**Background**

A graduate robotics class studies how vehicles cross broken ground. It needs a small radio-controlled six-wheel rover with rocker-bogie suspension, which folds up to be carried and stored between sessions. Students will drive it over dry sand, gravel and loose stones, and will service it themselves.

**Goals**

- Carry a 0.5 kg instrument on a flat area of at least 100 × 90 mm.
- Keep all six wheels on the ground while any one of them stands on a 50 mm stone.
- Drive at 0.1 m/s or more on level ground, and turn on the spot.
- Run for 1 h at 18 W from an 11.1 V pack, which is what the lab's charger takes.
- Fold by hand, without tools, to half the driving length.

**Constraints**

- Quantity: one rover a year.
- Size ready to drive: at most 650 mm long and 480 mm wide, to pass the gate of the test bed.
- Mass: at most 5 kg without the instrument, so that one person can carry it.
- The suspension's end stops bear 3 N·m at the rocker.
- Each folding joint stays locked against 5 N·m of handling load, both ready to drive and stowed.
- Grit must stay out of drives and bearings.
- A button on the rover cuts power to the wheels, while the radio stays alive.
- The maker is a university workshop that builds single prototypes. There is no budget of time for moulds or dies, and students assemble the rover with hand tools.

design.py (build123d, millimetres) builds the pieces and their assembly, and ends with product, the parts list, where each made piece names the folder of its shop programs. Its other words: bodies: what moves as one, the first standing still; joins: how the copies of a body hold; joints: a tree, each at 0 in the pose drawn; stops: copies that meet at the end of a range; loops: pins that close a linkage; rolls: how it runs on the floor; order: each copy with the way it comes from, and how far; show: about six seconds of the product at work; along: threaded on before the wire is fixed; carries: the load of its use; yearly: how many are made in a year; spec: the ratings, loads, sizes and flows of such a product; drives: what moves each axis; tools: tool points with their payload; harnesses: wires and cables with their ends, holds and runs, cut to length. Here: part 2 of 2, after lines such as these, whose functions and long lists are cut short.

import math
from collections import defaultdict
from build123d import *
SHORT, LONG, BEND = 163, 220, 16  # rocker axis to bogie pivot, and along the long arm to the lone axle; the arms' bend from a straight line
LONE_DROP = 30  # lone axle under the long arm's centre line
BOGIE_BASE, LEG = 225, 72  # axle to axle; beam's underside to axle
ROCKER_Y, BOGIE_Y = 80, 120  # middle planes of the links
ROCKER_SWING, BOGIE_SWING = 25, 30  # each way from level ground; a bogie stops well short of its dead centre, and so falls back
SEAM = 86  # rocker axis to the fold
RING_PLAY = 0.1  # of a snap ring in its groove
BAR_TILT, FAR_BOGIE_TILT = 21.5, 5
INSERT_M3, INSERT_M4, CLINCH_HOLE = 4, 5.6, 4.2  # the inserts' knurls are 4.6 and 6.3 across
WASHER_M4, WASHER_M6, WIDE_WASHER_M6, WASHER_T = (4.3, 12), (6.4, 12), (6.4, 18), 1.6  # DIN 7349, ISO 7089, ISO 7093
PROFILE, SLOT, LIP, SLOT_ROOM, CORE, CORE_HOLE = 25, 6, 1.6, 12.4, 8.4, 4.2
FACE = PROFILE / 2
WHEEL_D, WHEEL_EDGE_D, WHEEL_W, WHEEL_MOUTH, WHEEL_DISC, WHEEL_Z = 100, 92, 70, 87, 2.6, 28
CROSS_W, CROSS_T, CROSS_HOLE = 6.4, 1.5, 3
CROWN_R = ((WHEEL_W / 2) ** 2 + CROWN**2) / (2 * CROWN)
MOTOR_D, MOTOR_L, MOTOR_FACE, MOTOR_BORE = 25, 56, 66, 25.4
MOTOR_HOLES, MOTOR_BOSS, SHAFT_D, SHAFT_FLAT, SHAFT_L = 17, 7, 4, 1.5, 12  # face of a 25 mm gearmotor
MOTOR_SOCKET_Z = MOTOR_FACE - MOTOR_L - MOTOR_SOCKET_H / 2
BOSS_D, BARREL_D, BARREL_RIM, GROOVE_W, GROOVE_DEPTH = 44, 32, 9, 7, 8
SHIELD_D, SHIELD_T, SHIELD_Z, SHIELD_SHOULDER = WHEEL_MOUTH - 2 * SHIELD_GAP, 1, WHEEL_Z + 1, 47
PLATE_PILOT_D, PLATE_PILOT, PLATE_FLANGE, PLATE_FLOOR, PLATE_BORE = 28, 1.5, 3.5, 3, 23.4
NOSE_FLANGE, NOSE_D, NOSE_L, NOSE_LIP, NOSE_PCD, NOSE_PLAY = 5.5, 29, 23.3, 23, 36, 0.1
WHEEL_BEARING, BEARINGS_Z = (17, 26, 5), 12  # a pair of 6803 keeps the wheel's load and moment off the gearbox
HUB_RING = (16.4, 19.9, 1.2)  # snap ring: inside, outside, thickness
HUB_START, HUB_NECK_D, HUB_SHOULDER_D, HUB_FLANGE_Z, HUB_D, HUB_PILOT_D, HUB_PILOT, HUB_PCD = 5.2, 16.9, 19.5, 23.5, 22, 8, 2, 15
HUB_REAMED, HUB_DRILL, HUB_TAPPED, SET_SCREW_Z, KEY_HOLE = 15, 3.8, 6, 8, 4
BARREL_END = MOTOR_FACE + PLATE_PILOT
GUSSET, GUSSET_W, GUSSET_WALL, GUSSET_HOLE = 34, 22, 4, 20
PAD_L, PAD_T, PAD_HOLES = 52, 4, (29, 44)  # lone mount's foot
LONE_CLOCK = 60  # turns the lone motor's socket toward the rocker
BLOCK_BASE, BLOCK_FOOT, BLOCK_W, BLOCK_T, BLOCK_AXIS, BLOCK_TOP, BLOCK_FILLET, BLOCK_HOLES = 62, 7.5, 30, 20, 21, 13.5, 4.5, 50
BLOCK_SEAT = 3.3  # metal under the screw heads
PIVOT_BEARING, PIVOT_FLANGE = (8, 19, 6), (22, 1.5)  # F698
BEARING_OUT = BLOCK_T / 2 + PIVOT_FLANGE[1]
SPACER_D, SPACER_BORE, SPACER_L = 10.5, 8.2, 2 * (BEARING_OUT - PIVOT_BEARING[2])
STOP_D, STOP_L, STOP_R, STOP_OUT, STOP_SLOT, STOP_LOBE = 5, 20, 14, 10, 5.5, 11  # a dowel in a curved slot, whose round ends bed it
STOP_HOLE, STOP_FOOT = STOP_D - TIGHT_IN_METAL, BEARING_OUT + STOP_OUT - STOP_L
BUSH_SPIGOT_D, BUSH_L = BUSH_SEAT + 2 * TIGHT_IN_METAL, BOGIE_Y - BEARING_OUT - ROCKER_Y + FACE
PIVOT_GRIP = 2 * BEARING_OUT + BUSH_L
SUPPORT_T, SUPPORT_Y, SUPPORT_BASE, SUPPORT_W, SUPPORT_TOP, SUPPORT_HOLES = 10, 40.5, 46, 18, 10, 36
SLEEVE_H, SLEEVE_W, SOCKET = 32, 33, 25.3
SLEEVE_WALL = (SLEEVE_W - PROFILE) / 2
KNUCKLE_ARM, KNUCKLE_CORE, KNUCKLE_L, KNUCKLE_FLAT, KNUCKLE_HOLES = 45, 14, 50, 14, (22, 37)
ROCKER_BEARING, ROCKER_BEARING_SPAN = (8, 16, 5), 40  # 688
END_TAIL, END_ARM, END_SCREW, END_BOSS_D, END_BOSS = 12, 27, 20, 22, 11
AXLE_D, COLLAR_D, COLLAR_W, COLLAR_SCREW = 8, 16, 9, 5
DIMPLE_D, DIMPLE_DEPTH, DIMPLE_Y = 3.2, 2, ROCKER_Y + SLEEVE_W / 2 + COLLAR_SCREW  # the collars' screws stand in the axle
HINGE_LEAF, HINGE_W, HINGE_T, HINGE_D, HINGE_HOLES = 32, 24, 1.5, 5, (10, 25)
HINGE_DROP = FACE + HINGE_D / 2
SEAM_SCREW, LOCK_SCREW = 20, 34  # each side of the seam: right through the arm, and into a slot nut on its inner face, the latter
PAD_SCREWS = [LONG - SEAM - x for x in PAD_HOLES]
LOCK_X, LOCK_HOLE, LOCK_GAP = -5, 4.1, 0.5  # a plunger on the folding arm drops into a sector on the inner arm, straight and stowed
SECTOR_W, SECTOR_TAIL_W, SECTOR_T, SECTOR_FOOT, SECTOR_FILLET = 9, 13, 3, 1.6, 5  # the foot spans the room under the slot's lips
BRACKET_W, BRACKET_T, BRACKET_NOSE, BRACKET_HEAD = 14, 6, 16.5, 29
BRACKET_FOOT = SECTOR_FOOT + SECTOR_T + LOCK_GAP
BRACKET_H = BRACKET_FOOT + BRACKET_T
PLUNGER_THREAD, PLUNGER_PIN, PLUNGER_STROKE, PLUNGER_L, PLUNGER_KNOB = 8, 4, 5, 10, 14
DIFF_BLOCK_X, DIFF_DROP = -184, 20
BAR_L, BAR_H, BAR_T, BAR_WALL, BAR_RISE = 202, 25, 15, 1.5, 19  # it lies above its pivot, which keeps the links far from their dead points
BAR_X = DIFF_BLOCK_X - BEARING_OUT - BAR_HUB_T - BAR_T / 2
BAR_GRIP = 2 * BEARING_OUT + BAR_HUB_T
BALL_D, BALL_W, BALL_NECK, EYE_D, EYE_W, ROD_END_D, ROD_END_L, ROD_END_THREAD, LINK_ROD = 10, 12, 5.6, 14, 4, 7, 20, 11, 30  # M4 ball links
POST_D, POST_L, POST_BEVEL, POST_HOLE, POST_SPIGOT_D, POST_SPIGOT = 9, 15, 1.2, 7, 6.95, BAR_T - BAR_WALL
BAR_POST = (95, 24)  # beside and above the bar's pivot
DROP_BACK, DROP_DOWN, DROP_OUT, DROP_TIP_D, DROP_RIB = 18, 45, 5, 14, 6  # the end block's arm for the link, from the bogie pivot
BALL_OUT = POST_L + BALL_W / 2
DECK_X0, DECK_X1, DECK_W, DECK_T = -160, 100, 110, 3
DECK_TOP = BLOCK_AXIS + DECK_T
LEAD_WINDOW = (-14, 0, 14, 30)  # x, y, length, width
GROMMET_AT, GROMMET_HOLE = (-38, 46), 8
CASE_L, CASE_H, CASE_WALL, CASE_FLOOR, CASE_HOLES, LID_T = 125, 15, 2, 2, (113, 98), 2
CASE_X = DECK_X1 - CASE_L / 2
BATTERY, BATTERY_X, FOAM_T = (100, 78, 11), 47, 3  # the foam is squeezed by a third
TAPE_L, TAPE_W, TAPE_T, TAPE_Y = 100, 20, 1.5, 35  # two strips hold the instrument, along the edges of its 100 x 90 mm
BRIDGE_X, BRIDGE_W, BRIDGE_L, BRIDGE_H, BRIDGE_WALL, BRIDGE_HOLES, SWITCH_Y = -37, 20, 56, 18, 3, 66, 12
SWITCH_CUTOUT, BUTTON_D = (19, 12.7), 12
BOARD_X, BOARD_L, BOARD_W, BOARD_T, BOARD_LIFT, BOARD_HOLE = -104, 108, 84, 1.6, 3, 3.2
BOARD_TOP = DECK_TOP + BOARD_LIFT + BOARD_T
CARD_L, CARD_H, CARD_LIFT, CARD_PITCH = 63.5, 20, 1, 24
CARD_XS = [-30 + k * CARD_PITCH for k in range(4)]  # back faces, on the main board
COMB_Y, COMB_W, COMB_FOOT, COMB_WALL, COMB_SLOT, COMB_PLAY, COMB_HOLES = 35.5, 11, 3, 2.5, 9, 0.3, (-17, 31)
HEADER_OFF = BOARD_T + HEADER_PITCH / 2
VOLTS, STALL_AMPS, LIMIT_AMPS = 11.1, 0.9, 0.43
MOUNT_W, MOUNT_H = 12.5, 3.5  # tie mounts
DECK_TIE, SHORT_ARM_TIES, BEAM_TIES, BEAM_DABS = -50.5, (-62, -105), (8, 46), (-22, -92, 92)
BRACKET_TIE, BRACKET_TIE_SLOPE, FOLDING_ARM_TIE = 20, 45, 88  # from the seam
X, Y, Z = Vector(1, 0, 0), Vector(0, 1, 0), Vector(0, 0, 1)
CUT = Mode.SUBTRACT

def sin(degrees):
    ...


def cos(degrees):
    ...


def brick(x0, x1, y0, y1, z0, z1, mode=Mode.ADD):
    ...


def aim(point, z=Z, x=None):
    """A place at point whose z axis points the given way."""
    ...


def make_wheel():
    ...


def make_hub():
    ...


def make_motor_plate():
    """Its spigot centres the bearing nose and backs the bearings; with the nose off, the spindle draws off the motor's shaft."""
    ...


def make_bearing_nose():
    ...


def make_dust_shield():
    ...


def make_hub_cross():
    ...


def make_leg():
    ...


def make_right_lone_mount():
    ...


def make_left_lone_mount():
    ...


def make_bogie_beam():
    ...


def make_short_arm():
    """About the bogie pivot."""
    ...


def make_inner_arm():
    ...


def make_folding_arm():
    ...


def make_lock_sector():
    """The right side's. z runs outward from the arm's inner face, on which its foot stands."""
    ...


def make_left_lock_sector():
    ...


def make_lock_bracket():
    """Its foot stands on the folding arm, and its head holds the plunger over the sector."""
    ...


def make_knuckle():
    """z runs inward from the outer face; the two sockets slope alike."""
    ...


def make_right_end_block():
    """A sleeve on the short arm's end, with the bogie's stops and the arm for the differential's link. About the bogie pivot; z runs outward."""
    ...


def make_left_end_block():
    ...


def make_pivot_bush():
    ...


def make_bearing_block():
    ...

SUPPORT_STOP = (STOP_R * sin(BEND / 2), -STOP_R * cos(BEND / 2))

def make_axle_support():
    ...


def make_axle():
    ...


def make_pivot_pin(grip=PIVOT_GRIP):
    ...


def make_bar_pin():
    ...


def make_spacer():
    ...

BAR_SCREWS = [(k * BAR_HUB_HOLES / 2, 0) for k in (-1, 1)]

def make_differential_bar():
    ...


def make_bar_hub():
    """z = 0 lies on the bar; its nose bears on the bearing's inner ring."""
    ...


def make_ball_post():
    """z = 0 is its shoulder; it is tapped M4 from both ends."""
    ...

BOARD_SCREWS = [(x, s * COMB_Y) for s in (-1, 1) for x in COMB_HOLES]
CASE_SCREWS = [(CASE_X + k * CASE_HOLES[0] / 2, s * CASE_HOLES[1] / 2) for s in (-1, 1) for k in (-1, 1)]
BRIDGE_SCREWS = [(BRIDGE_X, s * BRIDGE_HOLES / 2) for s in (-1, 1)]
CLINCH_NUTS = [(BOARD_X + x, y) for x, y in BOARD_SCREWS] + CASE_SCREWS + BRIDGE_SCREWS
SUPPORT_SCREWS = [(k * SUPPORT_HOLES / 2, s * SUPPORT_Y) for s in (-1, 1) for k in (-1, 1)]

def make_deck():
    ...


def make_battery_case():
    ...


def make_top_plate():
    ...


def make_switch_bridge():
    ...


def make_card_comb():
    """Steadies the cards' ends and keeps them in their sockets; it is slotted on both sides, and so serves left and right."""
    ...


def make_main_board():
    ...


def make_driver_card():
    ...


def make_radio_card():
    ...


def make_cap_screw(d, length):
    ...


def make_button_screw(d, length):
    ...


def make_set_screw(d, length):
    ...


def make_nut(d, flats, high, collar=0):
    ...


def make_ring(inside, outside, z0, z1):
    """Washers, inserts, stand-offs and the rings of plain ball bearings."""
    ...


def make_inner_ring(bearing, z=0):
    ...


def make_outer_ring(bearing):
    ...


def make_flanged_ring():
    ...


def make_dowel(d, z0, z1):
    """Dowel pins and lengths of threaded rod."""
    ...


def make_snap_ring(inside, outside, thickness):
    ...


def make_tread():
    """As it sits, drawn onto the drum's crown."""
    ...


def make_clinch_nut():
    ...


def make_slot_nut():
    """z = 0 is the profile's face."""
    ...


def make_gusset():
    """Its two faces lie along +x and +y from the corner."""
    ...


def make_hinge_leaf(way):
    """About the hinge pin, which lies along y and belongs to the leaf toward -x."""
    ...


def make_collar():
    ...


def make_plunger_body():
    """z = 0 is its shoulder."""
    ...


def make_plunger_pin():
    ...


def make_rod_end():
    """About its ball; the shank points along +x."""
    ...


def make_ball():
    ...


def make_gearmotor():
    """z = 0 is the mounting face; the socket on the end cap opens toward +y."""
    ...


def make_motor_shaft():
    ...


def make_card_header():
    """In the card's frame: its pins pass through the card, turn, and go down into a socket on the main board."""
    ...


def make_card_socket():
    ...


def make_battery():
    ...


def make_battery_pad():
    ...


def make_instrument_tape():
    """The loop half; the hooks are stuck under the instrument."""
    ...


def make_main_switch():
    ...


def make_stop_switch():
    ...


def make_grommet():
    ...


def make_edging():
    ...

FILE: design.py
def make_tie_mount():
    """The bundle lies along x, and its tie passes under the bridge."""
    with BuildPart() as mount:
        brick(-MOUNT_W / 2, MOUNT_W / 2, -MOUNT_W / 2, MOUNT_W / 2, 0, 1)
        brick(-3.5, 3.5, -2, 2, 1, MOUNT_H)
        brick(-1.8, 1.8, -2, 2, 1, MOUNT_H - 1, CUT)
    return mount.part


# ---------------------------------------------------------------- pose
def pitch(degrees):
    """Lifts the lone wheel's end."""
    return Rot(0, -degrees, 0)


def point(place, x=0, y=0, z=0):
    return tuple((place * Pos(x, y, z)).position)


def heading(place, way):
    return tuple((place * Pos(way)).position - place.position)


BOGIE_DROP = BLOCK_AXIS + PROFILE + LEG
TRACK = 2 * (BOGIE_Y - FACE + WHEEL_Z) + WHEEL_W
LONE_AXLE = Vector(point(pitch(-BEND), LONG, 0, -LONE_DROP))


def stance(tilt):
    """The short arm's pitch at which a side's first and last wheel stand level, its bogie being tilted so far."""
    reach, drop = LONE_AXLE.X + SHORT, BOGIE_BASE / 2 * sin(tilt) + BOGIE_DROP * cos(tilt)
    return -math.degrees(math.asin(drop / math.hypot(reach, LONE_AXLE.Z)) + math.atan2(LONE_AXLE.Z, reach))


def fold_angle():
    """How far the long arm folds, with the bogie swung up, before the lone wheel meets the middle one."""
    hinge = Vector(point(pitch(-BEND), SEAM, 0, -HINGE_DROP))
    middle = Vector(point(Pos(-SHORT, 0, 0) * pitch(BOGIE_SWING - LEVEL), BOGIE_BASE / 2, 0, -BOGIE_DROP)) - hinge
    lone = LONE_AXLE - hinge
    apart = math.acos((middle.length**2 + lone.length**2 - WHEEL_D**2) / (2 * middle.length * lone.length))
    return math.degrees(math.atan2(lone.Z, lone.X) - math.atan2(middle.Z, middle.X) - apart) % 360


def tail_rise(tilt):
    """The angle by which its link lifts a short arm against the body, when that end of the bar is tilted up so far."""
    def bar_ball(angle):
        return point(Pos(BAR_X + BAR_T / 2 + BALL_OUT, 0, -DIFF_DROP) * Rot(angle, 0, 0), 0, *BAR_POST)

    (x, y, z), (u, v, w) = bar_ball(tilt), (-SHORT - DROP_BACK - BALL_OUT, ROCKER_Y + DROP_OUT, -DROP_DOWN)
    link, upper, lower = math.dist(bar_ball(0), (u, v, w)), math.hypot(x, z), math.hypot(u, w)
    apart = math.acos((upper**2 + lower**2 + (y - v) ** 2 - link**2) / (2 * upper * lower))
    return math.degrees(math.atan2(z, -x) - math.atan2(w, -u) - apart)


SIDES = {"right": -1, "left": 1}
LEVEL, FAR_PITCH = stance(0), stance(FAR_BOGIE_TILT)
STOWED = math.floor(fold_angle() - 0.5)  # just short of the middle wheel, so that the bogie is caught between the lone wheel and its stop
LOCK_R, LOCK_START = math.hypot(LOCK_X, HINGE_DROP), math.degrees(math.atan2(HINGE_DROP, LOCK_X))
LOCK_HOLES = [(LOCK_R * cos(LOCK_START - fold), LOCK_R * sin(LOCK_START - fold) - HINGE_DROP) for fold in (0, STOWED)]
ROCK = {s: -tail_rise(s * BAR_TILT) for s in (-1, 1)}
BODY_PITCH = FAR_PITCH - ROCK[1]
ROCKER_PITCH = {s: BODY_PITCH + ROCK[s] for s in (-1, 1)}
BOGIE_PITCH = {-1: 0, 1: FAR_BOGIE_TILT}
BOGIE_LEVEL = {s: BOGIE_PITCH[s] - ROCKER_PITCH[s] + LEVEL for s in (-1, 1)}
NEAR_DROP, FAR_DROP = SHORT * sin(ROCKER_PITCH[-1]) + BOGIE_DROP, -point(pitch(FAR_PITCH), *LONE_AXLE)[2]
ROLL = math.degrees(math.atan2(NEAR_DROP - FAR_DROP, TRACK))
ROLLED = Pos(0, 0, CROWN_R + ((NEAR_DROP + FAR_DROP + WHEEL_D) / 2 - CROWN_R) * cos(ROLL)) * Rot(-ROLL, 0, 0)
BODY = ROLLED * pitch(BODY_PITCH)
SHORT_ARM = {s: ROLLED * pitch(ROCKER_PITCH[s]) * Pos(0, s * ROCKER_Y, 0) for s in (-1, 1)}
LONG_ARM = {s: SHORT_ARM[s] * pitch(-BEND) for s in (-1, 1)}
BOGIE = {s: SHORT_ARM[s] * Pos(-SHORT, s * (BOGIE_Y - ROCKER_Y), 0) * pitch(BOGIE_PITCH[s] - ROCKER_PITCH[s]) for s in (-1, 1)}
BAR = BODY * Pos(BAR_X, 0, -DIFF_DROP) * Rot(BAR_TILT, 0, 0)
UPPER_POST = {s: BAR * aim((BAR_T / 2, s * BAR_POST[0], BAR_POST[1]), X) for s in (-1, 1)}
LOWER_POST = {s: SHORT_ARM[s] * aim((-SHORT - DROP_BACK, s * DROP_OUT, -DROP_DOWN), -X) for s in (-1, 1)}
AXLES = {}  # z outward from the leg's inner face, y up the leg
for side, s in SIDES.items():
    AXLES[f"{side} end wheel"] = BOGIE[s] * aim((-BOGIE_BASE / 2, -s * FACE, -BOGIE_DROP), Y * s, X * -s)
    AXLES[f"{side} middle wheel"] = BOGIE[s] * aim((BOGIE_BASE / 2, -s * FACE, -BOGIE_DROP), Y * s, X * -s)
    AXLES[f"{side} lone wheel"] = LONG_ARM[s] * aim((LONG, s * (BOGIE_Y - ROCKER_Y - FACE), -LONE_DROP), Y * s, X * -s)

# ---------------------------------------------------------------- assembly
PLACES, BODIES = defaultdict(list), defaultdict(list, body=[])
JOINS, JOINTS, STOPS, LOOPS, DRIVES = [], [], [], [], []
NAMED = {}  # the copies that joints and harnesses refer to
# Every screw without a lock nut carries a nylon locking patch
# M4 screws that bear on a print or across a slot have a thick, wide washer and are tightened to 0.8 N m
# M4 screws that clamp metal to a slot nut are tightened to 2 N m; the legs' long screws draw on their inserts across the beam's slot, and take only 0.5 N m


def copy_of(piece, body, place):
    PLACES[piece].append(place)
    BODIES[body].append(f"{piece}-{len(PLACES[piece])}")
    return BODIES[body][-1]


def copies(piece, shape):
    return [place * shape for place in PLACES[piece]]


class Bench:
    """A sub-assembly. Each piece comes in along one of its own axes, from +z unless another way is given."""

    def __init__(self, name, body):
        self.name, self.body, self.steps = name, body, []

    def step(self, names, place, way, travel):
        self.steps.append({"put": names, "from": heading(place, way), "travel": travel})

    def put(self, piece, place, way=Z, travel=30, body=None, **joins):
        name = copy_of(piece, body or self.body, place)
        self.step([name], place, way, travel)
        JOINS.extend([name, other, how] for how, other in joins.items())
        return name

    def screw(self, piece, seat, travel=30):
        """An M4 screw on its wide washer."""
        self.put("Washer M4", seat, travel=travel)
        self.put(piece, seat * Pos(0, 0, WASHER_T), travel=travel)

    def bearing(self, kind, place, seat, outer_body, inner_body):
        outer, inner = copy_of(f"{kind} outer ring", outer_body, place), copy_of(f"{kind} inner ring", inner_body, place)
        self.step([outer, inner], place, Z, 30)
        JOINS.append([outer, seat, "press"])
        return inner

    def mount(self, other, place, way=Z, travel=80):
        self.steps.append({"group": other.name, "steps": other.steps})
        self.step([f"@{other.name}"], place, way, travel)


def joint(name, kind, on, place, axis, **more):
    JOINTS.append({"name": name, "type": kind, "on": on, "moves": name, "at": point(place), "axis": heading(place, axis), **more})


def stops(name, ends, *pairs):
    STOPS.extend({"joint": name, "at": end, "between": pair} for end, pair in zip(ends, pairs))


def circle(place, pcd, count, z, start=0):
    return [place * Rot(0, 0, start + 360 * k / count) * Pos(pcd / 2, 0, z) for k in range(count)]


def fit_wheel_drive(bench, carrier, wheel, clock=0):
    """Gearmotor, plate and spindle go into the carrier's barrel as one cartridge; the nose and the drum follow."""
    axle = NAMED[wheel, "axle"] = AXLES[wheel] * Rot(0, 0, clock)
    face = axle * Pos(0, 0, MOTOR_FACE)
    for place in circle(axle, NOSE_PCD, 3, BARREL_END, 90):
        bench.put("Insert M3", place, press=carrier)
    bench.put("Dust shield", axle * Pos(0, 0, SHIELD_Z), travel=50, glue=carrier)
    drive = Bench(f"{wheel} drive", bench.body)
    drive.put("Motor plate", face)
    motor = [copy_of("Gearmotor", bench.body, face), copy_of("Gearmotor shaft", wheel, face)]
    drive.step(motor, face, -Z, 30)
    for place in circle(face, MOTOR_HOLES, 2, PLATE_FLOOR):
        drive.put("Button screw M3x8", place)
    spindle = Bench(f"{wheel} spindle", wheel)
    hub = spindle.put("Hub", face)
    for z in (BEARINGS_Z + WHEEL_BEARING[2], BEARINGS_Z):
        rings = [copy_of("Wheel bearing outer ring", bench.body, face * Pos(0, 0, z)), copy_of("Wheel bearing inner ring", wheel, face * Pos(0, 0, z))]
        spindle.step(rings, face, -Z, 30)
        JOINS.append([rings[1], hub, "press"])
    spindle.put("Hub ring", face * Pos(0, 0, BEARINGS_Z - HUB_RING[2] - RING_PLAY), -Z, 10, snap=hub)
    drive.mount(spindle, face, Z, 30)
    drive.put("Set screw M3", face * aim((0, -SHAFT_FLAT - 6, SET_SCREW_Z), -Y), body=wheel)
    bench.mount(drive, axle)
    bench.put("Bearing nose", face, travel=40)
    for place in circle(face, NOSE_PCD, 3, NOSE_FLANGE, 90):
        bench.put("Cap screw M3x10", place)
    drum, seat = Bench(f"{wheel} drum", wheel), axle * Pos(0, 0, WHEEL_Z)
    shell, NAMED[wheel] = drum.put("Wheel", seat), copy_of("Tread", wheel, seat)
    drum.steps.append({"put": [NAMED[wheel]], "in_place": "opened"})
    JOINS.append([NAMED[wheel], shell, "glue"])
    bench.mount(drum, axle)
    bench.put("Hub cross", seat * Pos(0, 0, WHEEL_W), body=wheel)
    for place in circle(seat, HUB_PCD, 4, WHEEL_W + CROSS_T, 45):
        bench.put("Button screw M3x8", place, body=wheel)
    NAMED[wheel, "motor"], NAMED[wheel, "carrier"] = motor[0], carrier
    joint(wheel, "hinge", bench.body, Pos(point(face, z=BEARINGS_Z + WHEEL_BEARING[2])) * Rot(-ROLL, 0, 0), Y)
    DRIVES.append({"joint": wheel, "by": motor, "rated": 0.5, "peak": 0.6, "speed": 165})  # on the battery's 11.1 V, and at the driver's current limit


def bearing_block(name, place, body, turning):
    """A block with its two flanged bearings and the spacer between their inner rings."""
    bench = Bench(name, body)
    block = bench.put("Bearing block", place)
    bench.bearing("Pivot bearing", place * aim((0, 0, -BEARING_OUT), -Z), block, body, turning)
    bench.put("Spacer", place * Pos(0, 0, -SPACER_L / 2), body=turning)
    bench.bearing("Pivot bearing", place * Pos(0, 0, BEARING_OUT), block, body, turning)
    return bench, block


def fit_pin(bench, pin, washer, head, grip, body):
    bench.put(pin, head, travel=grip + 20, body=body)
    bench.put(washer, head * aim((0, 0, -grip), -Z), body=body)
    bench.put("Lock nut M6", head * aim((0, 0, -grip - WASHER_T), -Z), body=body)


def fit_tie_mount(bench, key, place, on):
    NAMED[key] = bench.put("Tie mount", place, travel=8, glue=on), place


def build_bogie(side, s):
    bench = Bench(f"{side} bogie", f"{side} bogie")
    middle = BOGIE[s] * Pos(0, 0, -BLOCK_AXIS - FACE)
    NAMED[side, "beam"] = bench.put("Bogie beam", middle)
    for k in (-1, 1):
        bench.put("Slot nut", middle * Pos(k * BLOCK_HOLES / 2, 0, FACE), X * k, 120)
        bench.put("Slot nut", middle * aim((k * (BOGIE_BASE / 2 - FACE - GUSSET_HOLE), 0, -FACE), -Z), X * k, 60)
    for k, wheel in ((-1, f"{side} end wheel"), (1, f"{side} middle wheel")):
        top = middle * Pos(k * BOGIE_BASE / 2, 0, -FACE)
        corner = top * aim((-k * FACE, 0, 0), Y * -k, X * -k)
        leg = Bench(f"{wheel} leg", bench.body)
        carrier = leg.put("Leg", AXLES[wheel])
        leg.put("Insert M4", top, press=carrier)
        leg.put("Insert M4", corner * aim((0, GUSSET_HOLE, 0), X), press=carrier)
        fit_wheel_drive(leg, carrier, wheel)
        bench.mount(leg, top, -Z, 30)
        bench.put("Cap screw M4x25", top * Pos(0, 0, FACE + CORE / 2), travel=40)
        bench.put("Gusset", corner, (X + Y).normalized(), 20)
        bench.put("Button screw M4x10", corner * aim((GUSSET_HOLE, GUSSET_WALL, 0), Y))
        bench.put("Button screw M4x10", corner * aim((GUSSET_WALL, GUSSET_HOLE, 0), X))
    pivot = BOGIE[s] * aim((0, 0, 0), Y * -s, X * s)
    housed, block = bearing_block(f"{side} bogie bearings", pivot, bench.body, f"{side} rocker")
    NAMED[side, "bogie stop"] = housed.put("Stop pin", pivot * Pos(0, -STOP_R, STOP_FOOT), press=block)
    bench.mount(housed, middle, Z, 30)
    for k in (-1, 1):
        bench.put("Cap screw M4x10", middle * Pos(k * BLOCK_HOLES / 2, 0, FACE + BLOCK_SEAT), travel=45)
    for k, x in enumerate(BEAM_TIES):
        fit_tie_mount(bench, (side, "beam", k), middle * aim((x, -s * FACE, 0), Y * -s), NAMED[side, "beam"])
    return bench


def build_folding_arm(side, s):
    bench = Bench(f"{side} folding arm", f"{side} fold")
    seam = LONG_ARM[s] * Pos(SEAM, 0, 0)
    under, inside = seam * aim((0, 0, -FACE), -Z), seam * aim((0, -s * FACE, 0), Y * -s)
    arm = NAMED[side, "folding arm"] = bench.put("Folding arm", seam)
    for x in (*PAD_SCREWS, *reversed(HINGE_HOLES)):
        bench.put("Slot nut", under * Pos(x, 0, 0), -X, x + 10)
    wheel = f"{side} lone wheel"
    carrier = bench.put(f"{side.title()} lone mount", AXLES[wheel], -Y)
    for x in PAD_SCREWS:
        bench.screw("Button screw M4x20", under * Pos(x, 0, PAD_T), 50)
    fit_wheel_drive(bench, carrier, wheel, -s * LONE_CLOCK)
    bench.put("Slot nut", inside * Pos(LOCK_SCREW, 0, 0), -X, 50)
    bracket = bench.put("Lock bracket", inside)
    bench.put("Button screw M4x10", inside * Pos(LOCK_SCREW, 0, BRACKET_FOOT))
    bench.screw("Button screw M4x35", seam * aim((SEAM_SCREW, s * FACE, 0), Y * s), 45)
    fit_tie_mount(bench, (side, "fold", 0), seam * Pos(BRACKET_TIE, -s * (FACE + BRACKET_H), 0) * pitch(BRACKET_TIE_SLOPE) * aim((0, 0, 0), Y * -s), bracket)
    fit_tie_mount(bench, (side, "fold", 1), inside * Pos(FOLDING_ARM_TIE, 0, 0), arm)
    return bench


def build_rocker(side, s):
    rocker, bogie, fold, lock = (f"{side} {what}" for what in ("rocker", "bogie", "fold", "lock"))
    bench, short, long = Bench(rocker, rocker), SHORT_ARM[s], LONG_ARM[s]
    hub = short * pitch(-BEND / 2) * aim((0, s * SLEEVE_W / 2, 0), Y * -s, X * s)
    knuckle = NAMED[side, "knuckle"] = bench.put("Knuckle", hub)
    bench.bearing("Rocker bearing", hub * aim((0, 0, ROCKER_BEARING[2]), -Z), knuckle, rocker, "body")
    bench.bearing("Rocker bearing", hub * Pos(0, 0, ROCKER_BEARING_SPAN - ROCKER_BEARING[2]), knuckle, rocker, "body")

    # The arms go into the knuckle with their slot nuts in place.
    seam, end = long * Pos(SEAM, 0, 0), short * Pos(-SHORT, 0, 0)
    under, arms = seam * aim((0, 0, -FACE), -Z), {}
    for k, frame, piece, place in ((-1, short, "Short arm", end), (1, long, "Inner arm", seam)):
        arm = Bench(f"{side} {piece.lower()}", rocker)
        arms[k] = arm.put(piece, place)
        nuts = [frame * aim((k * x, -s * FACE, 0), Y * -s) for x in reversed(KNUCKLE_HOLES)]
        for nut in nuts:
            arm.put("Slot nut", nut, X * -k, 40)
        bench.mount(arm, frame, X * k, 40)
        for nut in nuts:
            bench.screw("Button screw M4x20", nut * Pos(0, 0, SLEEVE_WALL))

    # End block and bogie
    nut = end * aim((END_SCREW, s * FACE, 0), Y * s)
    bench.put("Slot nut", nut, -X, 45)
    block = bench.put(f"{side.title()} end block", end * aim((0, 0, 0), Y * s), -X, 45)
    pivot = BOGIE[s] * aim((0, 0, 0), Y * s)
    bench.put("Pivot bush", pivot * Pos(0, 0, -BEARING_OUT - BUSH_L), travel=50, press=arms[-1])
    bench.screw("Button screw M4x10", nut * Pos(0, 0, SLEEVE_WALL))
    bench.put("Ball post", LOWER_POST[s])
    bench.screw("Button screw M4x10", LOWER_POST[s] * aim((0, 0, -POST_SPIGOT), -Z))
    bench.mount(build_bogie(side, s), pivot, Z, 40)
    fit_pin(bench, "Pivot pin", "Wide washer M6", pivot * Pos(0, 0, BEARING_OUT), PIVOT_GRIP, rocker)
    fit_tie_mount(bench, (side, "knuckle", 0), hub * aim((0, -KNUCKLE_FLAT, SLEEVE_W + 8), -Y, Z), knuckle)
    for k, x in enumerate(SHORT_ARM_TIES):
        fit_tie_mount(bench, (side, "short", k), short * aim((x, -s * FACE, 0), Y * -s), arms[-1])

    # The fold: the load shuts the arms' end faces on each other. The sector is slid along its slot until the plunger finds both holes;
    # sector and bracket are then screwed tight with the faces shut and the plunger home.
    inside = seam * aim((0, -s * FACE, 0), Y * -s)
    bench.put("Slot nut", inside * Pos(-LOCK_SCREW, 0, 0), X, 50)
    sector = bench.put("Left lock sector" if s > 0 else "Lock sector", seam * aim((0, -s * FACE, 0), Y * s), -Z)
    bench.put("Button screw M4x10", inside * Pos(-LOCK_SCREW, 0, SECTOR_FOOT + SECTOR_T))
    bench.screw("Button screw M4x35", seam * aim((-SEAM_SCREW, s * FACE, 0), Y * s), 45)
    for x in reversed(HINGE_HOLES):
        bench.put("Slot nut", under * Pos(-x, 0, 0), X, 40)
    bench.mount(build_folding_arm(side, s), seam, X, 40)
    hinge = seam * Pos(0, 0, -HINGE_DROP)
    bench.step([copy_of("Hinge fixed leaf", rocker, hinge), copy_of("Hinge moving leaf", fold, hinge)], hinge, -Z, 20)
    for x in HINGE_HOLES:
        bench.put("Button screw M4x8", under * Pos(-x, 0, HINGE_T))
        bench.put("Button screw M4x8", under * Pos(x, 0, HINGE_T), body=fold)
    shoulder = inside * Pos(LOCK_X, 0, BRACKET_H)
    plunger = [copy_of("Plunger pin", lock, shoulder), copy_of("Plunger body", fold, shoulder)]
    bench.step(plunger, shoulder, Z, 20)

    swing = [ROCK[s] + k * ROCKER_SWING for k in (-1, 1)]
    joint(rocker, "hinge", "body", short, Y, range=swing, holds_by="load", lifted=True)
    stops(rocker, swing, *2 * [[knuckle, NAMED[side, "rocker stop"]]])
    swing = [BOGIE_LEVEL[s] + k * BOGIE_SWING for k in (-1, 1)]
    joint(bogie, "hinge", rocker, BOGIE[s], Y, range=swing, holds_by="load", lifted=True)
    stops(bogie, swing, *2 * [[NAMED[side, "bogie stop"], block]])
    # To stow a side, lift it, pull its plunger and fold the lone wheel under the raised middle one, until the plunger drops in again.
    unlocked = NAMED[side, "unlocked"] = {lock: PLUNGER_STROKE, bogie: swing[0]}
    joint(fold, "hinge", rocker, hinge, Y, range=[0, fold_angle()], after=unlocked, lifted=True, holds_by=[plunger[0], sector])
    stops(fold, [0, fold_angle()], [NAMED[side, "folding arm"], arms[1]], [NAMED[f"{side} lone wheel"], NAMED[f"{side} middle wheel"]])
    joint(lock, "slide", fold, shoulder, Z, range=[0, PLUNGER_STROKE], holds_by=plunger)  # its own spring keeps it home
    stops(lock, [0, PLUNGER_STROKE], plunger, plunger)
    return bench


def fit_link(bench, side, s):
    """Two rod ends on a threaded rod hang from the bar's end; the lower ball waits for the rocker."""
    link = Bench(f"{side} link", f"{side} link")
    upper, lower = (post[s] * Pos(0, 0, BALL_OUT) for post in (UPPER_POST, LOWER_POST))
    up = (upper.position - lower.position).normalized()
    square = up.cross(Vector(heading(BODY, X))).cross(up).normalized()
    link.put("Link rod", aim((upper.position + lower.position + up * LINK_ROD) / 2, up, square))
    for ball, body, shank in ((upper, "differential", -up), (lower, f"{side} rocker", up)):
        eye = aim(ball.position, square, shank)
        link.put("Jam nut M4", eye * aim((ROD_END_L, 0, 0), X), -Z, 15)
        link.step([copy_of("Rod end", link.body, eye), copy_of("Rod end ball", body, ball)], eye, -X, 20)
    bench.mount(link, upper, Z, 20)
    bench.put("Button screw M4x20", upper * Pos(0, 0, BALL_W / 2))
    joint(link.body, "ball", f"{side} rocker", lower, Z)
    LOOPS.append({"between": [link.body, "differential"], "type": "ball", "at": point(upper), "axis": heading(upper, Z)})


def fit_differential(bench):
    """The bar rocks about the body's long axis, and a link joins each end to a rocker: as one short arm rises, the other must fall."""
    turning = "differential"
    pivot = BODY * aim((DIFF_BLOCK_X, 0, -DIFF_DROP), -X, Y)
    screws = [BODY * aim((DIFF_BLOCK_X, s * BLOCK_HOLES / 2, BLOCK_AXIS), -Z) for s in (-1, 1)]
    for place in screws:
        bench.put("Block stand-off", place)
    bench.mount(bearing_block("differential bearings", pivot, "body", turning)[0], BODY, -Z, 30)
    for place in screws:
        bench.put("Cap screw M4x35", place * Pos(0, 0, DIFF_DROP + BLOCK_SEAT), travel=70)
        bench.put("Lock nut M4", place * aim((0, 0, -DECK_T), -Z))
    hub = BAR * aim((BAR_T / 2, 0, 0), X)
    bench.put("Bar hub", hub, -Z, body=turning)
    fit_pin(bench, "Bar pin", "Washer M6", hub * aim((0, 0, 0), -Z), BAR_GRIP, turning)
    bar, middle = Bench("differential bar", turning), BAR * aim((0, 0, BAR_RISE), X)
    bar.put("Differential bar", middle)
    joint(turning, "hinge", "body", pivot, -Z)
    for side, s in SIDES.items():
        bar.put("Ball post", UPPER_POST[s])
        bar.put("Button screw M4x10", UPPER_POST[s] * aim((0, 0, -BAR_T), -Z))
        fit_link(bar, side, s)
    bench.mount(bar, middle, -Z, 50)
    for x, y in BAR_SCREWS:
        bench.put("Button screw M4x10", middle * aim((x, y, BAR_T / 2 - BAR_WALL), -Z), body=turning)


def fit_electrics(bench):
    board = BODY * Pos(BOARD_X, 0, BOARD_TOP)
    stack = Bench("controller", "body")
    main = stack.put("Main board", board * Pos(0, 0, -BOARD_T))
    for k, (x, piece) in enumerate(zip(CARD_XS, ("Radio card", *3 * ["Driver card"]))):
        card, place = Bench(f"card {k + 1}", "body"), board * aim((x, 0, CARD_LIFT), X, Y)
        header = card.put("Card header", place, solder=card.put(piece, place))
        strip = stack.put("Card socket", board * Pos(x + HEADER_OFF, 0, 0), solder=main)
        JOINS.append([header, strip, "press"])  # plugged into spring contacts
        stack.mount(card, board, Z, 30)
    for x, y in BOARD_SCREWS:
        bench.put("Board stand-off", BODY * Pos(BOARD_X + x, y, DECK_TOP))
    bench.mount(stack, board, Z, 40)
    for s in (-1, 1):
        bench.put("Card comb", board * Pos(0, s * COMB_Y, 0), Y * s)
    for x, y in BOARD_SCREWS:
        bench.put("Button screw M3x12", board * Pos(x, y, COMB_FOOT), travel=40)

    panel, foot = Bench("switches", "body"), BODY * Pos(BRIDGE_X, 0, DECK_TOP)
    bridge = panel.put("Switch bridge", foot)
    panel.put("Main switch", foot * Pos(0, SWITCH_Y, BRIDGE_H) * Rot(0, 0, 90), snap=bridge)
    panel.put("Stop switch", foot * Pos(0, -SWITCH_Y, BRIDGE_H) * Rot(0, 0, 90))
    panel.put("Panel nut", foot * aim((0, -SWITCH_Y, BRIDGE_H - BRIDGE_WALL), -Z))
    bench.mount(panel, foot, Z, 40)
    for x, y in BRIDGE_SCREWS:
        bench.put("Button screw M3x8", BODY * Pos(x, y, DECK_TOP + BRIDGE_WALL))

    bench.put("Battery case", BODY * Pos(CASE_X, 0, DECK_TOP))
    bench.put("Battery", BODY * Pos(BATTERY_X, 0, DECK_TOP + CASE_FLOOR))
    lid = Bench("lid", "body")
    plate = lid.put("Top plate", BODY * Pos(CASE_X, 0, DECK_TOP + CASE_H))
    lid.put("Battery pad", BODY * Pos(BATTERY_X, 0, DECK_TOP + CASE_H), -Z, glue=plate)
    for s in (-1, 1):
        lid.put("Instrument tape", BODY * Pos(CASE_X, s * TAPE_Y, DECK_TOP + CASE_H + LID_T), glue=plate)
    bench.mount(lid, BODY, Z, 30)
    for x, y in CASE_SCREWS:
        bench.put("Button screw M3x22", BODY * Pos(x, y, DECK_TOP + CASE_H + LID_T))


def build_rover():
    bench = Bench("rover", "body")
    deck = bench.put("Deck", BODY * Pos(0, 0, BLOCK_AXIS))
    for x, y in CLINCH_NUTS:
        bench.put("Clinch nut", BODY * aim((x, y, BLOCK_AXIS), -Z), press=deck)
    for side, s in SIDES.items():
        NAMED[side, "grommet"] = bench.put("Grommet", BODY * Pos(GROMMET_AT[0], s * GROMMET_AT[1], BLOCK_AXIS), snap=deck)
    bench.put("Edging", BODY * Pos(*LEAD_WINDOW[:2], BLOCK_AXIS), snap=deck)
    fit_tie_mount(bench, ("battery",), BODY * aim((DECK_TIE, 0, BLOCK_AXIS), -Z), deck)

    # The axle lines its supports up, and their screws take them as they stand.
    axle = Bench("axle", "body")
    axle.put("Axle", BODY * aim((0, 0, 0), Y, Z))
    for side, s in SIDES.items():
        place = BODY * aim((0, s * SUPPORT_Y, 0), Y)
        support = axle.put("Axle support", place, Z * s, 80)
        NAMED[side, "rocker stop"] = axle.put("Stop pin", place * aim((*SUPPORT_STOP, s * (SUPPORT_T / 2 + STOP_OUT - STOP_L)), Z * s), press=support)
    bench.mount(axle, BODY, -Z, 30)
    for x, y in SUPPORT_SCREWS:
        bench.put("Button screw M3x10", BODY * Pos(x, y, DECK_TOP))
    for s in (-1, 1):
        bench.put("Set screw M4", BODY * aim((0, s * SUPPORT_Y, -AXLE_D / 2 - 6), -Z))
    fit_differential(bench)
    fit_electrics(bench)
    for side, s in SIDES.items():
        bench.put("Spacer", BODY * aim((0, s * (SUPPORT_Y + SUPPORT_T / 2), 0), Y * s), travel=70)
        collar = BODY * aim((0, s * (ROCKER_Y + SLEEVE_W / 2), 0), Y * s)
        bench.mount(build_rocker(side, s), collar)
        bench.put("Collar", collar)
        bench.put("Collar screw", collar * aim((AXLE_D / 2 - DIMPLE_DEPTH + 8, 0, COLLAR_SCREW), X), travel=15)
        bench.put("Button screw M4x20", LOWER_POST[s] * Pos(0, 0, POST_L + BALL_W), body=f"{side} rocker")
    return bench.steps


ORDER = build_rover()
JOINTS.sort(key=lambda j: ("rocker", "differential", "link", "bogie", "fold", "lock", "wheel").index(j["name"].split()[-1]))

# ---------------------------------------------------------------- wiring
# Battery, 11.1 V: its own protection board, a lead with a JST VH plug (AWG18), 4 A fuse, main switch. A jack on the main board charges it in place.
# Motor rail, 11.1 V, 2.6 A with all six stalled: from the main switch through the stop switch (both AWG18) and the shunt to three driver cards.
# Each card drives the left and right motor of one axle (an AWG22 pair each), and brakes them by shorting them.
# It limits each to 0.43 A: a jammed wheel takes 0.6 N m, and its 3 W motor 2.5 W.
# Logic rail, 5 V, 0.1 A: resettable fuse and regulator ahead of the stop switch; controller, PWM chip, sensing, and the radio card with its own 3.3 V.
# The controller watches the motor rail: once the stop switch has opened, it keeps the PWM chip's outputs off until the radio arms it again.
def plug(on, by, place, out, row):
    return {"on": on, "by": by, "at": point(place), "out": heading(place, out), "row": heading(place, row)}


def tie(*key):
    mount, place = NAMED[key]
    return {"tie": mount, "at": point(place, z=MOUNT_H + 2), "along": heading(place, X)}


def side_harness(side, s):
    """Three pairs go down through the deck, cross to the rocker under its boss, and part for the wheels."""
    def arm(frame, x, inward, z):
        return point(frame, x, -s * inward, z)

    def deck(x, y, z):
        return point(BODY, x, s * y, z)

    def glued(on, at, frame, along):
        return {"by": "glue", "on": on, "at": at, "along": heading(frame, along)}

    short, long, bogie, beam = SHORT_ARM[s], LONG_ARM[s], BOGIE[s], NAMED[side, "beam"]
    (gx, gy), slot, leg = GROMMET_AT, -BLOCK_AXIS - FACE, BOGIE_BASE / 2
    holds = {
        "deck": {"by": NAMED[side, "grommet"], "at": deck(gx, gy, BLOCK_AXIS + DECK_T / 2), "along": heading(BODY, Z)},
        "knuckle": tie(side, "knuckle", 0), "short 1": tie(side, "short", 0), "short 2": tie(side, "short", 1), "fold 1": tie(side, "fold", 0), "fold 2": tie(side, "fold", 1),
        "beam 1": tie(side, "beam", 0), "beam 2": tie(side, "beam", 1),
        **{f"slot {k}": glued(beam, arm(bogie, x, FACE - 4, slot), bogie, X) for k, x in enumerate(BEAM_DABS, 1)},
    }
    runs = [
        ["deck", 92, deck(gx, gy, -8), deck(-25, 36, -24), deck(-4, 42, -22), "knuckle"],
        ["knuckle", 92, arm(short, -12, 6, -22), arm(short, -30, 16, -21), arm(short, -45, 22, -8), "short 1", 44, "short 2"],
        ["short 2", 100, arm(short, -122, 22, -18), arm(bogie, 34, 30, slot - 4), "beam 1"],
        ["short 2", 105, arm(short, -124, 22, -18), arm(bogie, 30, 36, slot - 6), "beam 2"],
        ["beam 1", 34, "slot 1", 71, "slot 2", 64, arm(bogie, -leg + 3, FACE + 2.5, slot - 8), "end leg", 33, "end motor"],
        ["beam 2", 49, "slot 3", 64, arm(bogie, leg - 3, FACE + 2.5, slot - 8), "middle leg", 33, "middle motor"],
        ["knuckle", 135, arm(long, 14, 8, -20), arm(long, 44, 18, -22), arm(long, 70, 26, -30), arm(long, 90, 28, -18), "fold 1", 73, "fold 2"],
        ["fold 2", 105, arm(long, LONG - 12, 19, -20), arm(long, LONG - 6, 0, 3 - LONE_DROP), "lone motor"],
    ]
    ends, wires = {}, []
    for k, axle in enumerate(("end", "middle", "lone"), 1):
        wheel, x = f"{side} {axle} wheel", BOARD_X + CARD_XS[k]
        socket = NAMED[wheel, "axle"] * Pos(0, 0, MOTOR_SOCKET_Z)
        ends[f"{axle} card"] = {"board": f"Driver card-{k}", "ref": "J2" if s > 0 else "J3", "keyed": "by lead length and label", "fitted_in_place": True}
        ends[f"{axle} motor"] = plug(NAMED[wheel, "motor"], "JST XH 2", socket, Y, X)
        if axle != "lone":
            holds[f"{axle} leg"] = glued(NAMED[wheel, "carrier"], point(AXLES[wheel], 0, LEG / 2, GROOVE_DEPTH - 1.8), AXLES[wheel], Y)
        runs.append([f"{axle} card", gx - x + 18, deck(x + 10, gy + 3 - k, 42), deck(gx - 6, gy, 38), "deck"])
        for pin, (pole, colour) in enumerate((("A", "red"), ("B", "black")), 1):
            wires.append([f"{side[0].upper()}_{pole}", f"{axle} card.{pin}", f"{axle} motor.{pin}", f"AWG22 silicone {colour}", LIMIT_AMPS])
    return {"name": f"{side.title()} motors", "ends": ends, "holds": holds, "runs": runs, "wires": wires}

def power_harnesses():
    """Both hang under the deck, and plug into the main board through its window."""
    amps, lugs = 6 * LIMIT_AMPS + 0.1, DECK_TOP + BRIDGE_H
    battery = {
        "name": "Battery lead", "after": "Battery-1",
        "ends": {"pack": {**plug("Battery-1", "lead", BODY * Pos(BATTERY_X - BATTERY[0] / 2, 0, DECK_TOP + CASE_FLOOR + BATTERY[2] / 2), -X, Y), "pitch": 3}, "board": {"board": "Main board-1", "ref": "J1"}},
        "holds": {"deck": tie("battery")},
        "runs": [["pack", 56, point(BODY, -15, 0, 22), point(BODY, -26, 0, 14), "deck", 100, point(BODY, -85, 3, 0), point(BODY, -110, 15, -10), "board"]],
        "wires": [["VBAT", "pack.2", "board.2", "AWG18 silicone red", amps], ["GND", "pack.1", "board.1", "AWG18 silicone black", amps]],
    }
    switches = {
        "name": "Switch leads", "after": "@switches",
        "ends": {"main": {**plug("Main switch-1", "solder", BODY * Pos(BRIDGE_X, SWITCH_Y, lugs - 17.1), -Z, Y), "pitch": 7},
                 "stop": {**plug("Stop switch-1", "solder", BODY * Pos(BRIDGE_X, -SWITCH_Y, lugs - 19), -Z, Y), "pitch": 5},
                 "board": {"board": "Main board-1", "ref": "J2"}},
        "runs": [["main", 65, point(BODY, -55, 16, -2), "board"], ["stop", 75, point(BODY, -55, 0, -2), "board"]],
        "wires": [[net, lug, f"board.{pin}", "AWG18 silicone brown", amps] for pin, (net, lug) in enumerate((("FUSED", "main.1"), ("VSW", "main.2"), ("VSW", "stop.1"), ("RUN", "stop.2")), 1)],
    }
    return [battery, switches]


HARNESSES = [*power_harnesses(), *[side_harness(side, s) for side, s in SIDES.items()]]

if __name__ == "__main__":
    assembly = Compound(children=[
        *copies("Deck", make_deck()),  # Deck
        *copies("Axle support", make_axle_support()),  # Axle support
        *copies("Axle", make_axle()),  # Axle
        *copies("Knuckle", make_knuckle()),  # Knuckle
        *copies("Short arm", make_short_arm()),  # Short arm
        *copies("Inner arm", make_inner_arm()),  # Inner arm
        *copies("Folding arm", make_folding_arm()),  # Folding arm
        *copies("Lock sector", make_lock_sector()),  # Lock sector
        *copies("Left lock sector", make_left_lock_sector()),  # Left lock sector
        *copies("Lock bracket", make_lock_bracket()),  # Lock bracket
        *copies("Right end block", make_right_end_block()),  # Right end block
        *copies("Left end block", make_left_end_block()),  # Left end block
        *copies("Bearing block", make_bearing_block()),  # Bearing block
        *copies("Pivot pin", make_pivot_pin()),  # Pivot pin
        *copies("Pivot bush", make_pivot_bush()),  # Pivot bush
        *copies("Spacer", make_spacer()),  # Spacer
        *copies("Bogie beam", make_bogie_beam()),  # Bogie beam
        *copies("Leg", make_leg()),  # Leg
        *copies("Right lone mount", make_right_lone_mount()),  # Right lone mount
        *copies("Left lone mount", make_left_lone_mount()),  # Left lone mount
        *copies("Dust shield", make_dust_shield()),  # Dust shield
        *copies("Motor plate", make_motor_plate()),  # Motor plate
        *copies("Bearing nose", make_bearing_nose()),  # Bearing nose
        *copies("Hub", make_hub()),  # Hub
        *copies("Wheel", make_wheel()),  # Wheel
        *copies("Hub cross", make_hub_cross()),  # Hub cross
        *copies("Differential bar", make_differential_bar()),  # Differential bar
        *copies("Bar hub", make_bar_hub()),  # Bar hub
        *copies("Bar pin", make_bar_pin()),  # Bar pin
        *copies("Ball post", make_ball_post()),  # Ball post
        *copies("Battery case", make_battery_case()),  # Battery case
        *copies("Top plate", make_top_plate()),  # Top plate
        *copies("Switch bridge", make_switch_bridge()),  # Switch bridge
        *copies("Card comb", make_card_comb()),  # Card comb
        *copies("Main board", make_main_board()),  # Main board
        *copies("Driver card", make_driver_card()),  # Driver card
        *copies("Radio card", make_radio_card()),  # Radio card
        *copies("Card header", make_card_header()),  # Card header
        *copies("Card socket", make_card_socket()),  # Card socket
        *copies("Tread", make_tread()),  # Tread
        *copies("Gearmotor", make_gearmotor()),  # Gearmotor
        *copies("Gearmotor shaft", make_motor_shaft()),  # Gearmotor shaft
        *copies("Wheel bearing outer ring", make_outer_ring(WHEEL_BEARING)),  # Wheel bearing outer ring
        *copies("Wheel bearing inner ring", make_inner_ring(WHEEL_BEARING)),  # Wheel bearing inner ring
        *copies("Rocker bearing outer ring", make_outer_ring(ROCKER_BEARING)),  # Rocker bearing outer ring
        *copies("Rocker bearing inner ring", make_inner_ring(ROCKER_BEARING)),  # Rocker bearing inner ring
        *copies("Pivot bearing outer ring", make_flanged_ring()),  # Pivot bearing outer ring
        *copies("Pivot bearing inner ring", make_inner_ring(PIVOT_BEARING, -PIVOT_BEARING[2])),  # Pivot bearing inner ring
        *copies("Link rod", make_dowel(4, -LINK_ROD, 0)),  # Link rod
        *copies("Rod end", make_rod_end()),  # Rod end
        *copies("Rod end ball", make_ball()),  # Rod end ball
        *copies("Plunger body", make_plunger_body()),  # Plunger body
        *copies("Plunger pin", make_plunger_pin()),  # Plunger pin
        *copies("Hinge fixed leaf", make_hinge_leaf(-1)),  # Hinge fixed leaf
        *copies("Hinge moving leaf", make_hinge_leaf(1)),  # Hinge moving leaf
        *copies("Gusset", make_gusset()),  # Gusset
        *copies("Collar", make_collar()),  # Collar
        *copies("Battery", make_battery()),  # Battery
        *copies("Battery pad", make_battery_pad()),  # Battery pad
        *copies("Instrument tape", make_instrument_tape()),  # Instrument tape
        *copies("Main switch", make_main_switch()),  # Main switch
        *copies("Stop switch", make_stop_switch()),  # Stop switch
        *copies("Panel nut", make_nut(BUTTON_D, 14, 2)),  # Panel nut
        *copies("Grommet", make_grommet()),  # Grommet
        *copies("Edging", make_edging()),  # Edging
        *copies("Tie mount", make_tie_mount()),  # Tie mount
        *copies("Board stand-off", make_ring(3.2, 6, 0, BOARD_LIFT)),  # Board stand-off
        *copies("Block stand-off", make_ring(4.3, 10, 0, DIFF_DROP)),  # Block stand-off
        *copies("Stop pin", make_dowel(STOP_D, 0, STOP_L)),  # Stop pin
        *copies("Hub ring", make_snap_ring(*HUB_RING)),  # Hub ring
        *copies("Slot nut", make_slot_nut()),  # Slot nut
        *copies("Clinch nut", make_clinch_nut()),  # Clinch nut
        *copies("Insert M3", make_ring(3, INSERT_M3, -6, 0)),  # Insert M3
        *copies("Insert M4", make_ring(4, INSERT_M4, -8, 0)),  # Insert M4
        *copies("Washer M4", make_ring(*WASHER_M4, 0, WASHER_T)),  # Washer M4
        *copies("Washer M6", make_ring(*WASHER_M6, 0, WASHER_T)),  # Washer M6
        *copies("Wide washer M6", make_ring(*WIDE_WASHER_M6, 0, WASHER_T)),  # Wide washer M6
        *copies("Lock nut M6", make_nut(6, 10, 5.2, 7)),  # Lock nut M6
        *copies("Lock nut M4", make_nut(4, 7, 3.2, 5)),  # Lock nut M4
        *copies("Jam nut M4", make_nut(4, 7, 2)),  # Jam nut M4
        *copies("Collar screw", make_cap_screw(3, 8)),  # Collar screw
        *copies("Cap screw M3x10", make_cap_screw(3, 10)),  # Cap screw M3x10
        *copies("Cap screw M4x10", make_cap_screw(4, 10)),  # Cap screw M4x10
        *copies("Cap screw M4x25", make_cap_screw(4, 25)),  # Cap screw M4x25
        *copies("Cap screw M4x35", make_cap_screw(4, 35)),  # Cap screw M4x35
        *copies("Button screw M3x8", make_button_screw(3, 8)),  # Button screw M3x8
        *copies("Button screw M3x10", make_button_screw(3, 10)),  # Button screw M3x10
        *copies("Button screw M3x12", make_button_screw(3, 12)),  # Button screw M3x12
        *copies("Button screw M3x22", make_button_screw(3, 22)),  # Button screw M3x22
        *copies("Button screw M4x8", make_button_screw(4, 8)),  # Button screw M4x8
        *copies("Button screw M4x10", make_button_screw(4, 10)),  # Button screw M4x10
        *copies("Button screw M4x20", make_button_screw(4, 20)),  # Button screw M4x20
        *copies("Button screw M4x35", make_button_screw(4, 35)),  # Button screw M4x35
        *copies("Set screw M3", make_set_screw(3, 6)),  # Set screw M3
        *copies("Set screw M4", make_set_screw(4, 6)),  # Set screw M4
    ])


# ---------------------------------------------------------------- product
def made(material, finish, *names):
    return {name: {"folder": name.lower().replace(" ", "_"), "material": material, "finish": finish} for name in names}


def bought(name, material, finish, grams, *threads):
    return {"bought": name, "material": material, "finish": finish, "grams": grams, "threads": list(threads)}


def thread(d, start, end, male=False):
    return {"male": male, "d": d, "pitch": {3: 0.5, 4: 0.7, 8: 1, 12: 0.75}[d], "from": start, "to": end}


GEARMOTOR = "DC gear motor 25 mm, 12 V 3 W, 172:1 metal gears, 30 rpm, stall 1.4 N m at 0.9 A, JST XH socket"
PIVOT, HINGE = "flanged ball bearing F698-2RS 8x19x6", "stainless butt hinge 24 x 64 x 1.5"
SEALED_WHEEL, SEALED_ROCKER = "ball bearing 6803-2RS 17x26x5", "ball bearing 688-2RS 8x16x5"
ROD_END = "nylon rod end M4 with necked stainless ball 4x10x12, 32 degrees of tilt each way"
PLUNGER = "index plunger M8x1 with knob, pin 4, stroke 5, return spring 5 to 12 N"
PIECES = {
    **made("aluminium 6063-T6", "#dcdcda anodised", "Bogie beam", "Short arm", "Inner arm", "Folding arm"),
    **made("aluminium 6063-T6", "#ececee anodised", "Differential bar"),
    **made("aluminium 6061-T6", "aluminium", "Deck", "Motor plate", "Bearing nose", "Hub", "Hub cross", "Pivot bush", "Ball post", "Lock bracket", "Lock sector", "Left lock sector"),
    **made("aluminium 6061-T6", "black anodised", "Bearing block", "Axle support", "Spacer", "Bar hub"),
    **made("stainless steel 420", "stainless steel", "Axle", "Pivot pin", "Bar pin"),
    **made("ASA", "black plastic", "Wheel"),
    **made("ABS", "white plastic", "Knuckle", "Right end block", "Left end block", "Leg", "Right lone mount", "Left lone mount", "Switch bridge", "Card comb"),
    **made("ABS", "black plastic", "Dust shield"),
    **made("PETG", "#2c2c30 plastic", "Battery case"),
    **made("ABS", "#2c2c30 plastic", "Top plate"),
    **made("FR4", "#2f7a55 plastic", "Main board"),
    **made("FR4", "#1c1c30 plastic", "Driver card", "Radio card"),
    "Gearmotor": bought(GEARMOTOR, "steel", "#2e3432 paint", 86, *[thread(3, (k * MOTOR_HOLES / 2, 0, 0), (k * MOTOR_HOLES / 2, 0, -6.5)) for k in (-1, 1)]),
    "Gearmotor shaft": bought(GEARMOTOR, "steel", "steel", 2),
    "Wheel bearing outer ring": bought(SEALED_WHEEL, "steel", "steel", 5.5),
    "Wheel bearing inner ring": bought(SEALED_WHEEL, "steel", "steel", 2.7),
    "Rocker bearing outer ring": bought(SEALED_ROCKER, "steel", "steel", 3),
    "Rocker bearing inner ring": bought(SEALED_ROCKER, "steel", "steel", 1),
    "Pivot bearing outer ring": bought(PIVOT, "stainless steel", "#7a7058 steel", 6),
    "Pivot bearing inner ring": bought(PIVOT, "stainless steel", "steel", 2),
    "Rod end": bought(ROD_END, "PA6", "black plastic", 0.9, thread(4, (ROD_END_L, 0, 0), (ROD_END_L - ROD_END_THREAD, 0, 0))),
    "Rod end ball": bought(ROD_END, "stainless steel", "stainless steel", 3.5),
    "Plunger body": bought(PLUNGER, "stainless steel", "stainless steel", 5, thread(PLUNGER_THREAD, (0, 0, 0), (0, 0, -BRACKET_T), male=True)),
    "Plunger pin": bought(PLUNGER, "stainless steel", "stainless steel", 10),
    "Hinge fixed leaf": bought(HINGE, "stainless steel", "stainless steel", 10),
    "Hinge moving leaf": bought(HINGE, "stainless steel", "stainless steel", 9),
    "Gusset": bought("die-cast corner bracket 34 x 34 x 22 for 25 series profile", "aluminium", "#9a9a9e aluminium", 18),
    "Collar": bought("set collar 8x16x9 with bearing shoulder", "steel", "blackened steel", 9, thread(3, (COLLAR_D / 2, 0, COLLAR_SCREW), (AXLE_D / 2, 0, COLLAR_SCREW))),
    "Slot nut": bought("T-slot nut M4 for slot 6", "stainless steel", "stainless steel", 2.5, thread(4, (0, 0, -0.6), (0, 0, -LIP - 3.2))),
    "Battery": bought("lithium polymer battery 3S 11.1 V 2500 mAh with 6 A protection and balancing board and thermistor, JST VH lead", "plastic", "#30343c plastic", 178),
    "Battery pad": bought("self-adhesive foam tape 25 x 3", "foam", "black foam", 0.6),
    "Instrument tape": bought("self-adhesive hook-and-loop tape 20 wide, loop half", "PA6", "black plastic", 1.6),
    "Stop switch": bought("latching stop switch 12 mm, normally closed, 24 V 10 A", "plastic", "#3a1c20 plastic", 8, thread(BUTTON_D, (0, 0, 0), (0, 0, -15), male=True)),
    "Panel nut": bought("panel nut M12x0.75", "brass", "nickel", 1, thread(BUTTON_D, (0, 0, 0), (0, 0, 2))),
    "Card header": bought("right-angle pin header 1x8, 2.54 mm, 3 A a pin", "brass", "black plastic", 0.7),
    "Card socket": bought("low-profile pin socket 1x8, 2.54 mm, 3.5 high, 3 A a pin", "brass", "black plastic", 0.5),
    "Tread": bought("endless polyurethane flat belt 66 x 1, 280 round, 90 Shore A, UV-stable", "TPU", "#48484a rubber", 24),
    "Edging": bought("rubber grommet strip for 3 mm sheet", "rubber", "black rubber", 0.6),
    "Insert M4": bought("brass heat-set insert M4 x 8, knurl 6.3 for a hole of 5.6", "brass", "brass", 1, thread(4, (0, 0, 0), (0, 0, -8))),
    "Washer M4": bought("thick washer DIN 7349 M4, 4.3 x 12 x 1.6", "stainless steel", "stainless steel", 1.2),
    "Wide washer M6": bought("wide washer ISO 7093 M6, 6.4 x 18 x 1.6", "stainless steel", "stainless steel", 2.8),
    "Hub ring": {**bought("snap ring SW 17 for shafts", "spring steel", "blackened steel", 0.8), "flexible": True},
    "Grommet": bought("rubber grommet 5 x 8 for 3 mm sheet", "rubber", "black rubber", 0.4),
    "Tie mount": bought("self-adhesive cable tie mount 12.5 mm", "PA6", "white plastic", 0.3),
    "Board stand-off": bought("nylon spacer 3.2 x 6 x 3", "PA6", "white plastic", 0.1),
    "Block stand-off": bought("aluminium spacer 4.3 x 10 x 20", "aluminium", "black anodised", 3.5),
    "Collar screw": {"bought": "ISO4762 M3x8", "finish": "blackened steel"},
    "Set screw M3": {"bought": "ISO4026 M3x6", "finish": "blackened steel"},  # hardened, class 45H
    **{name: {"bought": standard} for name, standard in {
        "Main switch": "SWITCH rocker", "Clinch nut": "CLINCH M3",
        "Insert M3": "INSERT M3x6", "Stop pin": "ISO2338 5x20"}.items()},
    **{name: {"bought": standard, "finish": "stainless steel"} for name, standard in {
        "Washer M6": "ISO7089 M6", "Lock nut M6": "ISO7040 M6", "Lock nut M4": "ISO10511 M4", "Jam nut M4": "ISO4035 M4", "Link rod": f"ROD M4x{LINK_ROD}",
        **{f"Cap screw {size}": f"ISO4762 {size}" for size in ("M3x10", "M4x10", "M4x25", "M4x35")},
        **{f"Button screw {size}": f"ISO7380 {size}" for size in ("M3x8", "M3x10", "M3x12", "M3x22", "M4x8", "M4x10", "M4x20", "M4x35")},
        "Set screw M4": "ISO4026 M4x6"}.items()},
}

RAISED = ("right lone wheel", "left middle wheel")


def travel(distance, rocker, right_bogie, left_bogie, seconds):
    move = {"roll": distance, **dict.fromkeys(RAISED, math.degrees(2 * distance / WHEEL_D)), "right rocker": ROCK[-1] + rocker}
    return {"move": {**move, "right bogie": BOGIE_LEVEL[-1] + right_bogie, "left bogie": BOGIE_LEVEL[1] + left_bogie}, "seconds": seconds, "steady": True}


product = {
    "name": "Folding six-wheel rocker-bogie rover",
    "yearly": 1,  # a university class builds one
    "pieces": PIECES,
    "bodies": BODIES,
    "joins": JOINS,
    "joints": JOINTS,
    "stops": STOPS,
    "loops": LOOPS,
    "drives": DRIVES,
    "rolls": {"along": [1, 0, 0], "wheels": [[wheel, NAMED[wheel]] for wheel in AXLES if wheel not in RAISED]},
    "tools": [{"on": "Top plate-1", "at": point(BODY, CASE_X, 0, DECK_TOP + CASE_H + LID_T), "payload_kg": 0.5}],
    "carries": [{"on": ["Top plate-1"], "newtons": 5}],
    "harnesses": HARNESSES,
    "order": ORDER,
    "show": [
        travel(150, 0, 0, 0, 1.2),
        travel(300, 4, -20, 12, 1.1),
        travel(450, 14, 5, -5, 1.2),
        travel(550, 0, 0, 0, 0.8),
        {"move": {name: value for side in SIDES for name, value in NAMED[side, "unlocked"].items()}, "seconds": 0.8},
        {"move": {f"{side} fold": STOWED for side in SIDES}, "seconds": 1.2},
        {"move": {f"{side} lock": 0 for side in SIDES}, "seconds": 0.3},
    ],
    "spec": {"grams": 3940, "volts": VOLTS, "watts": 18, "run_hours": 1,
             "loads": [{"joint": "right rocker", "newton_metres": 3}, {"joint": "right fold", "newton_metres": 5}]},
}
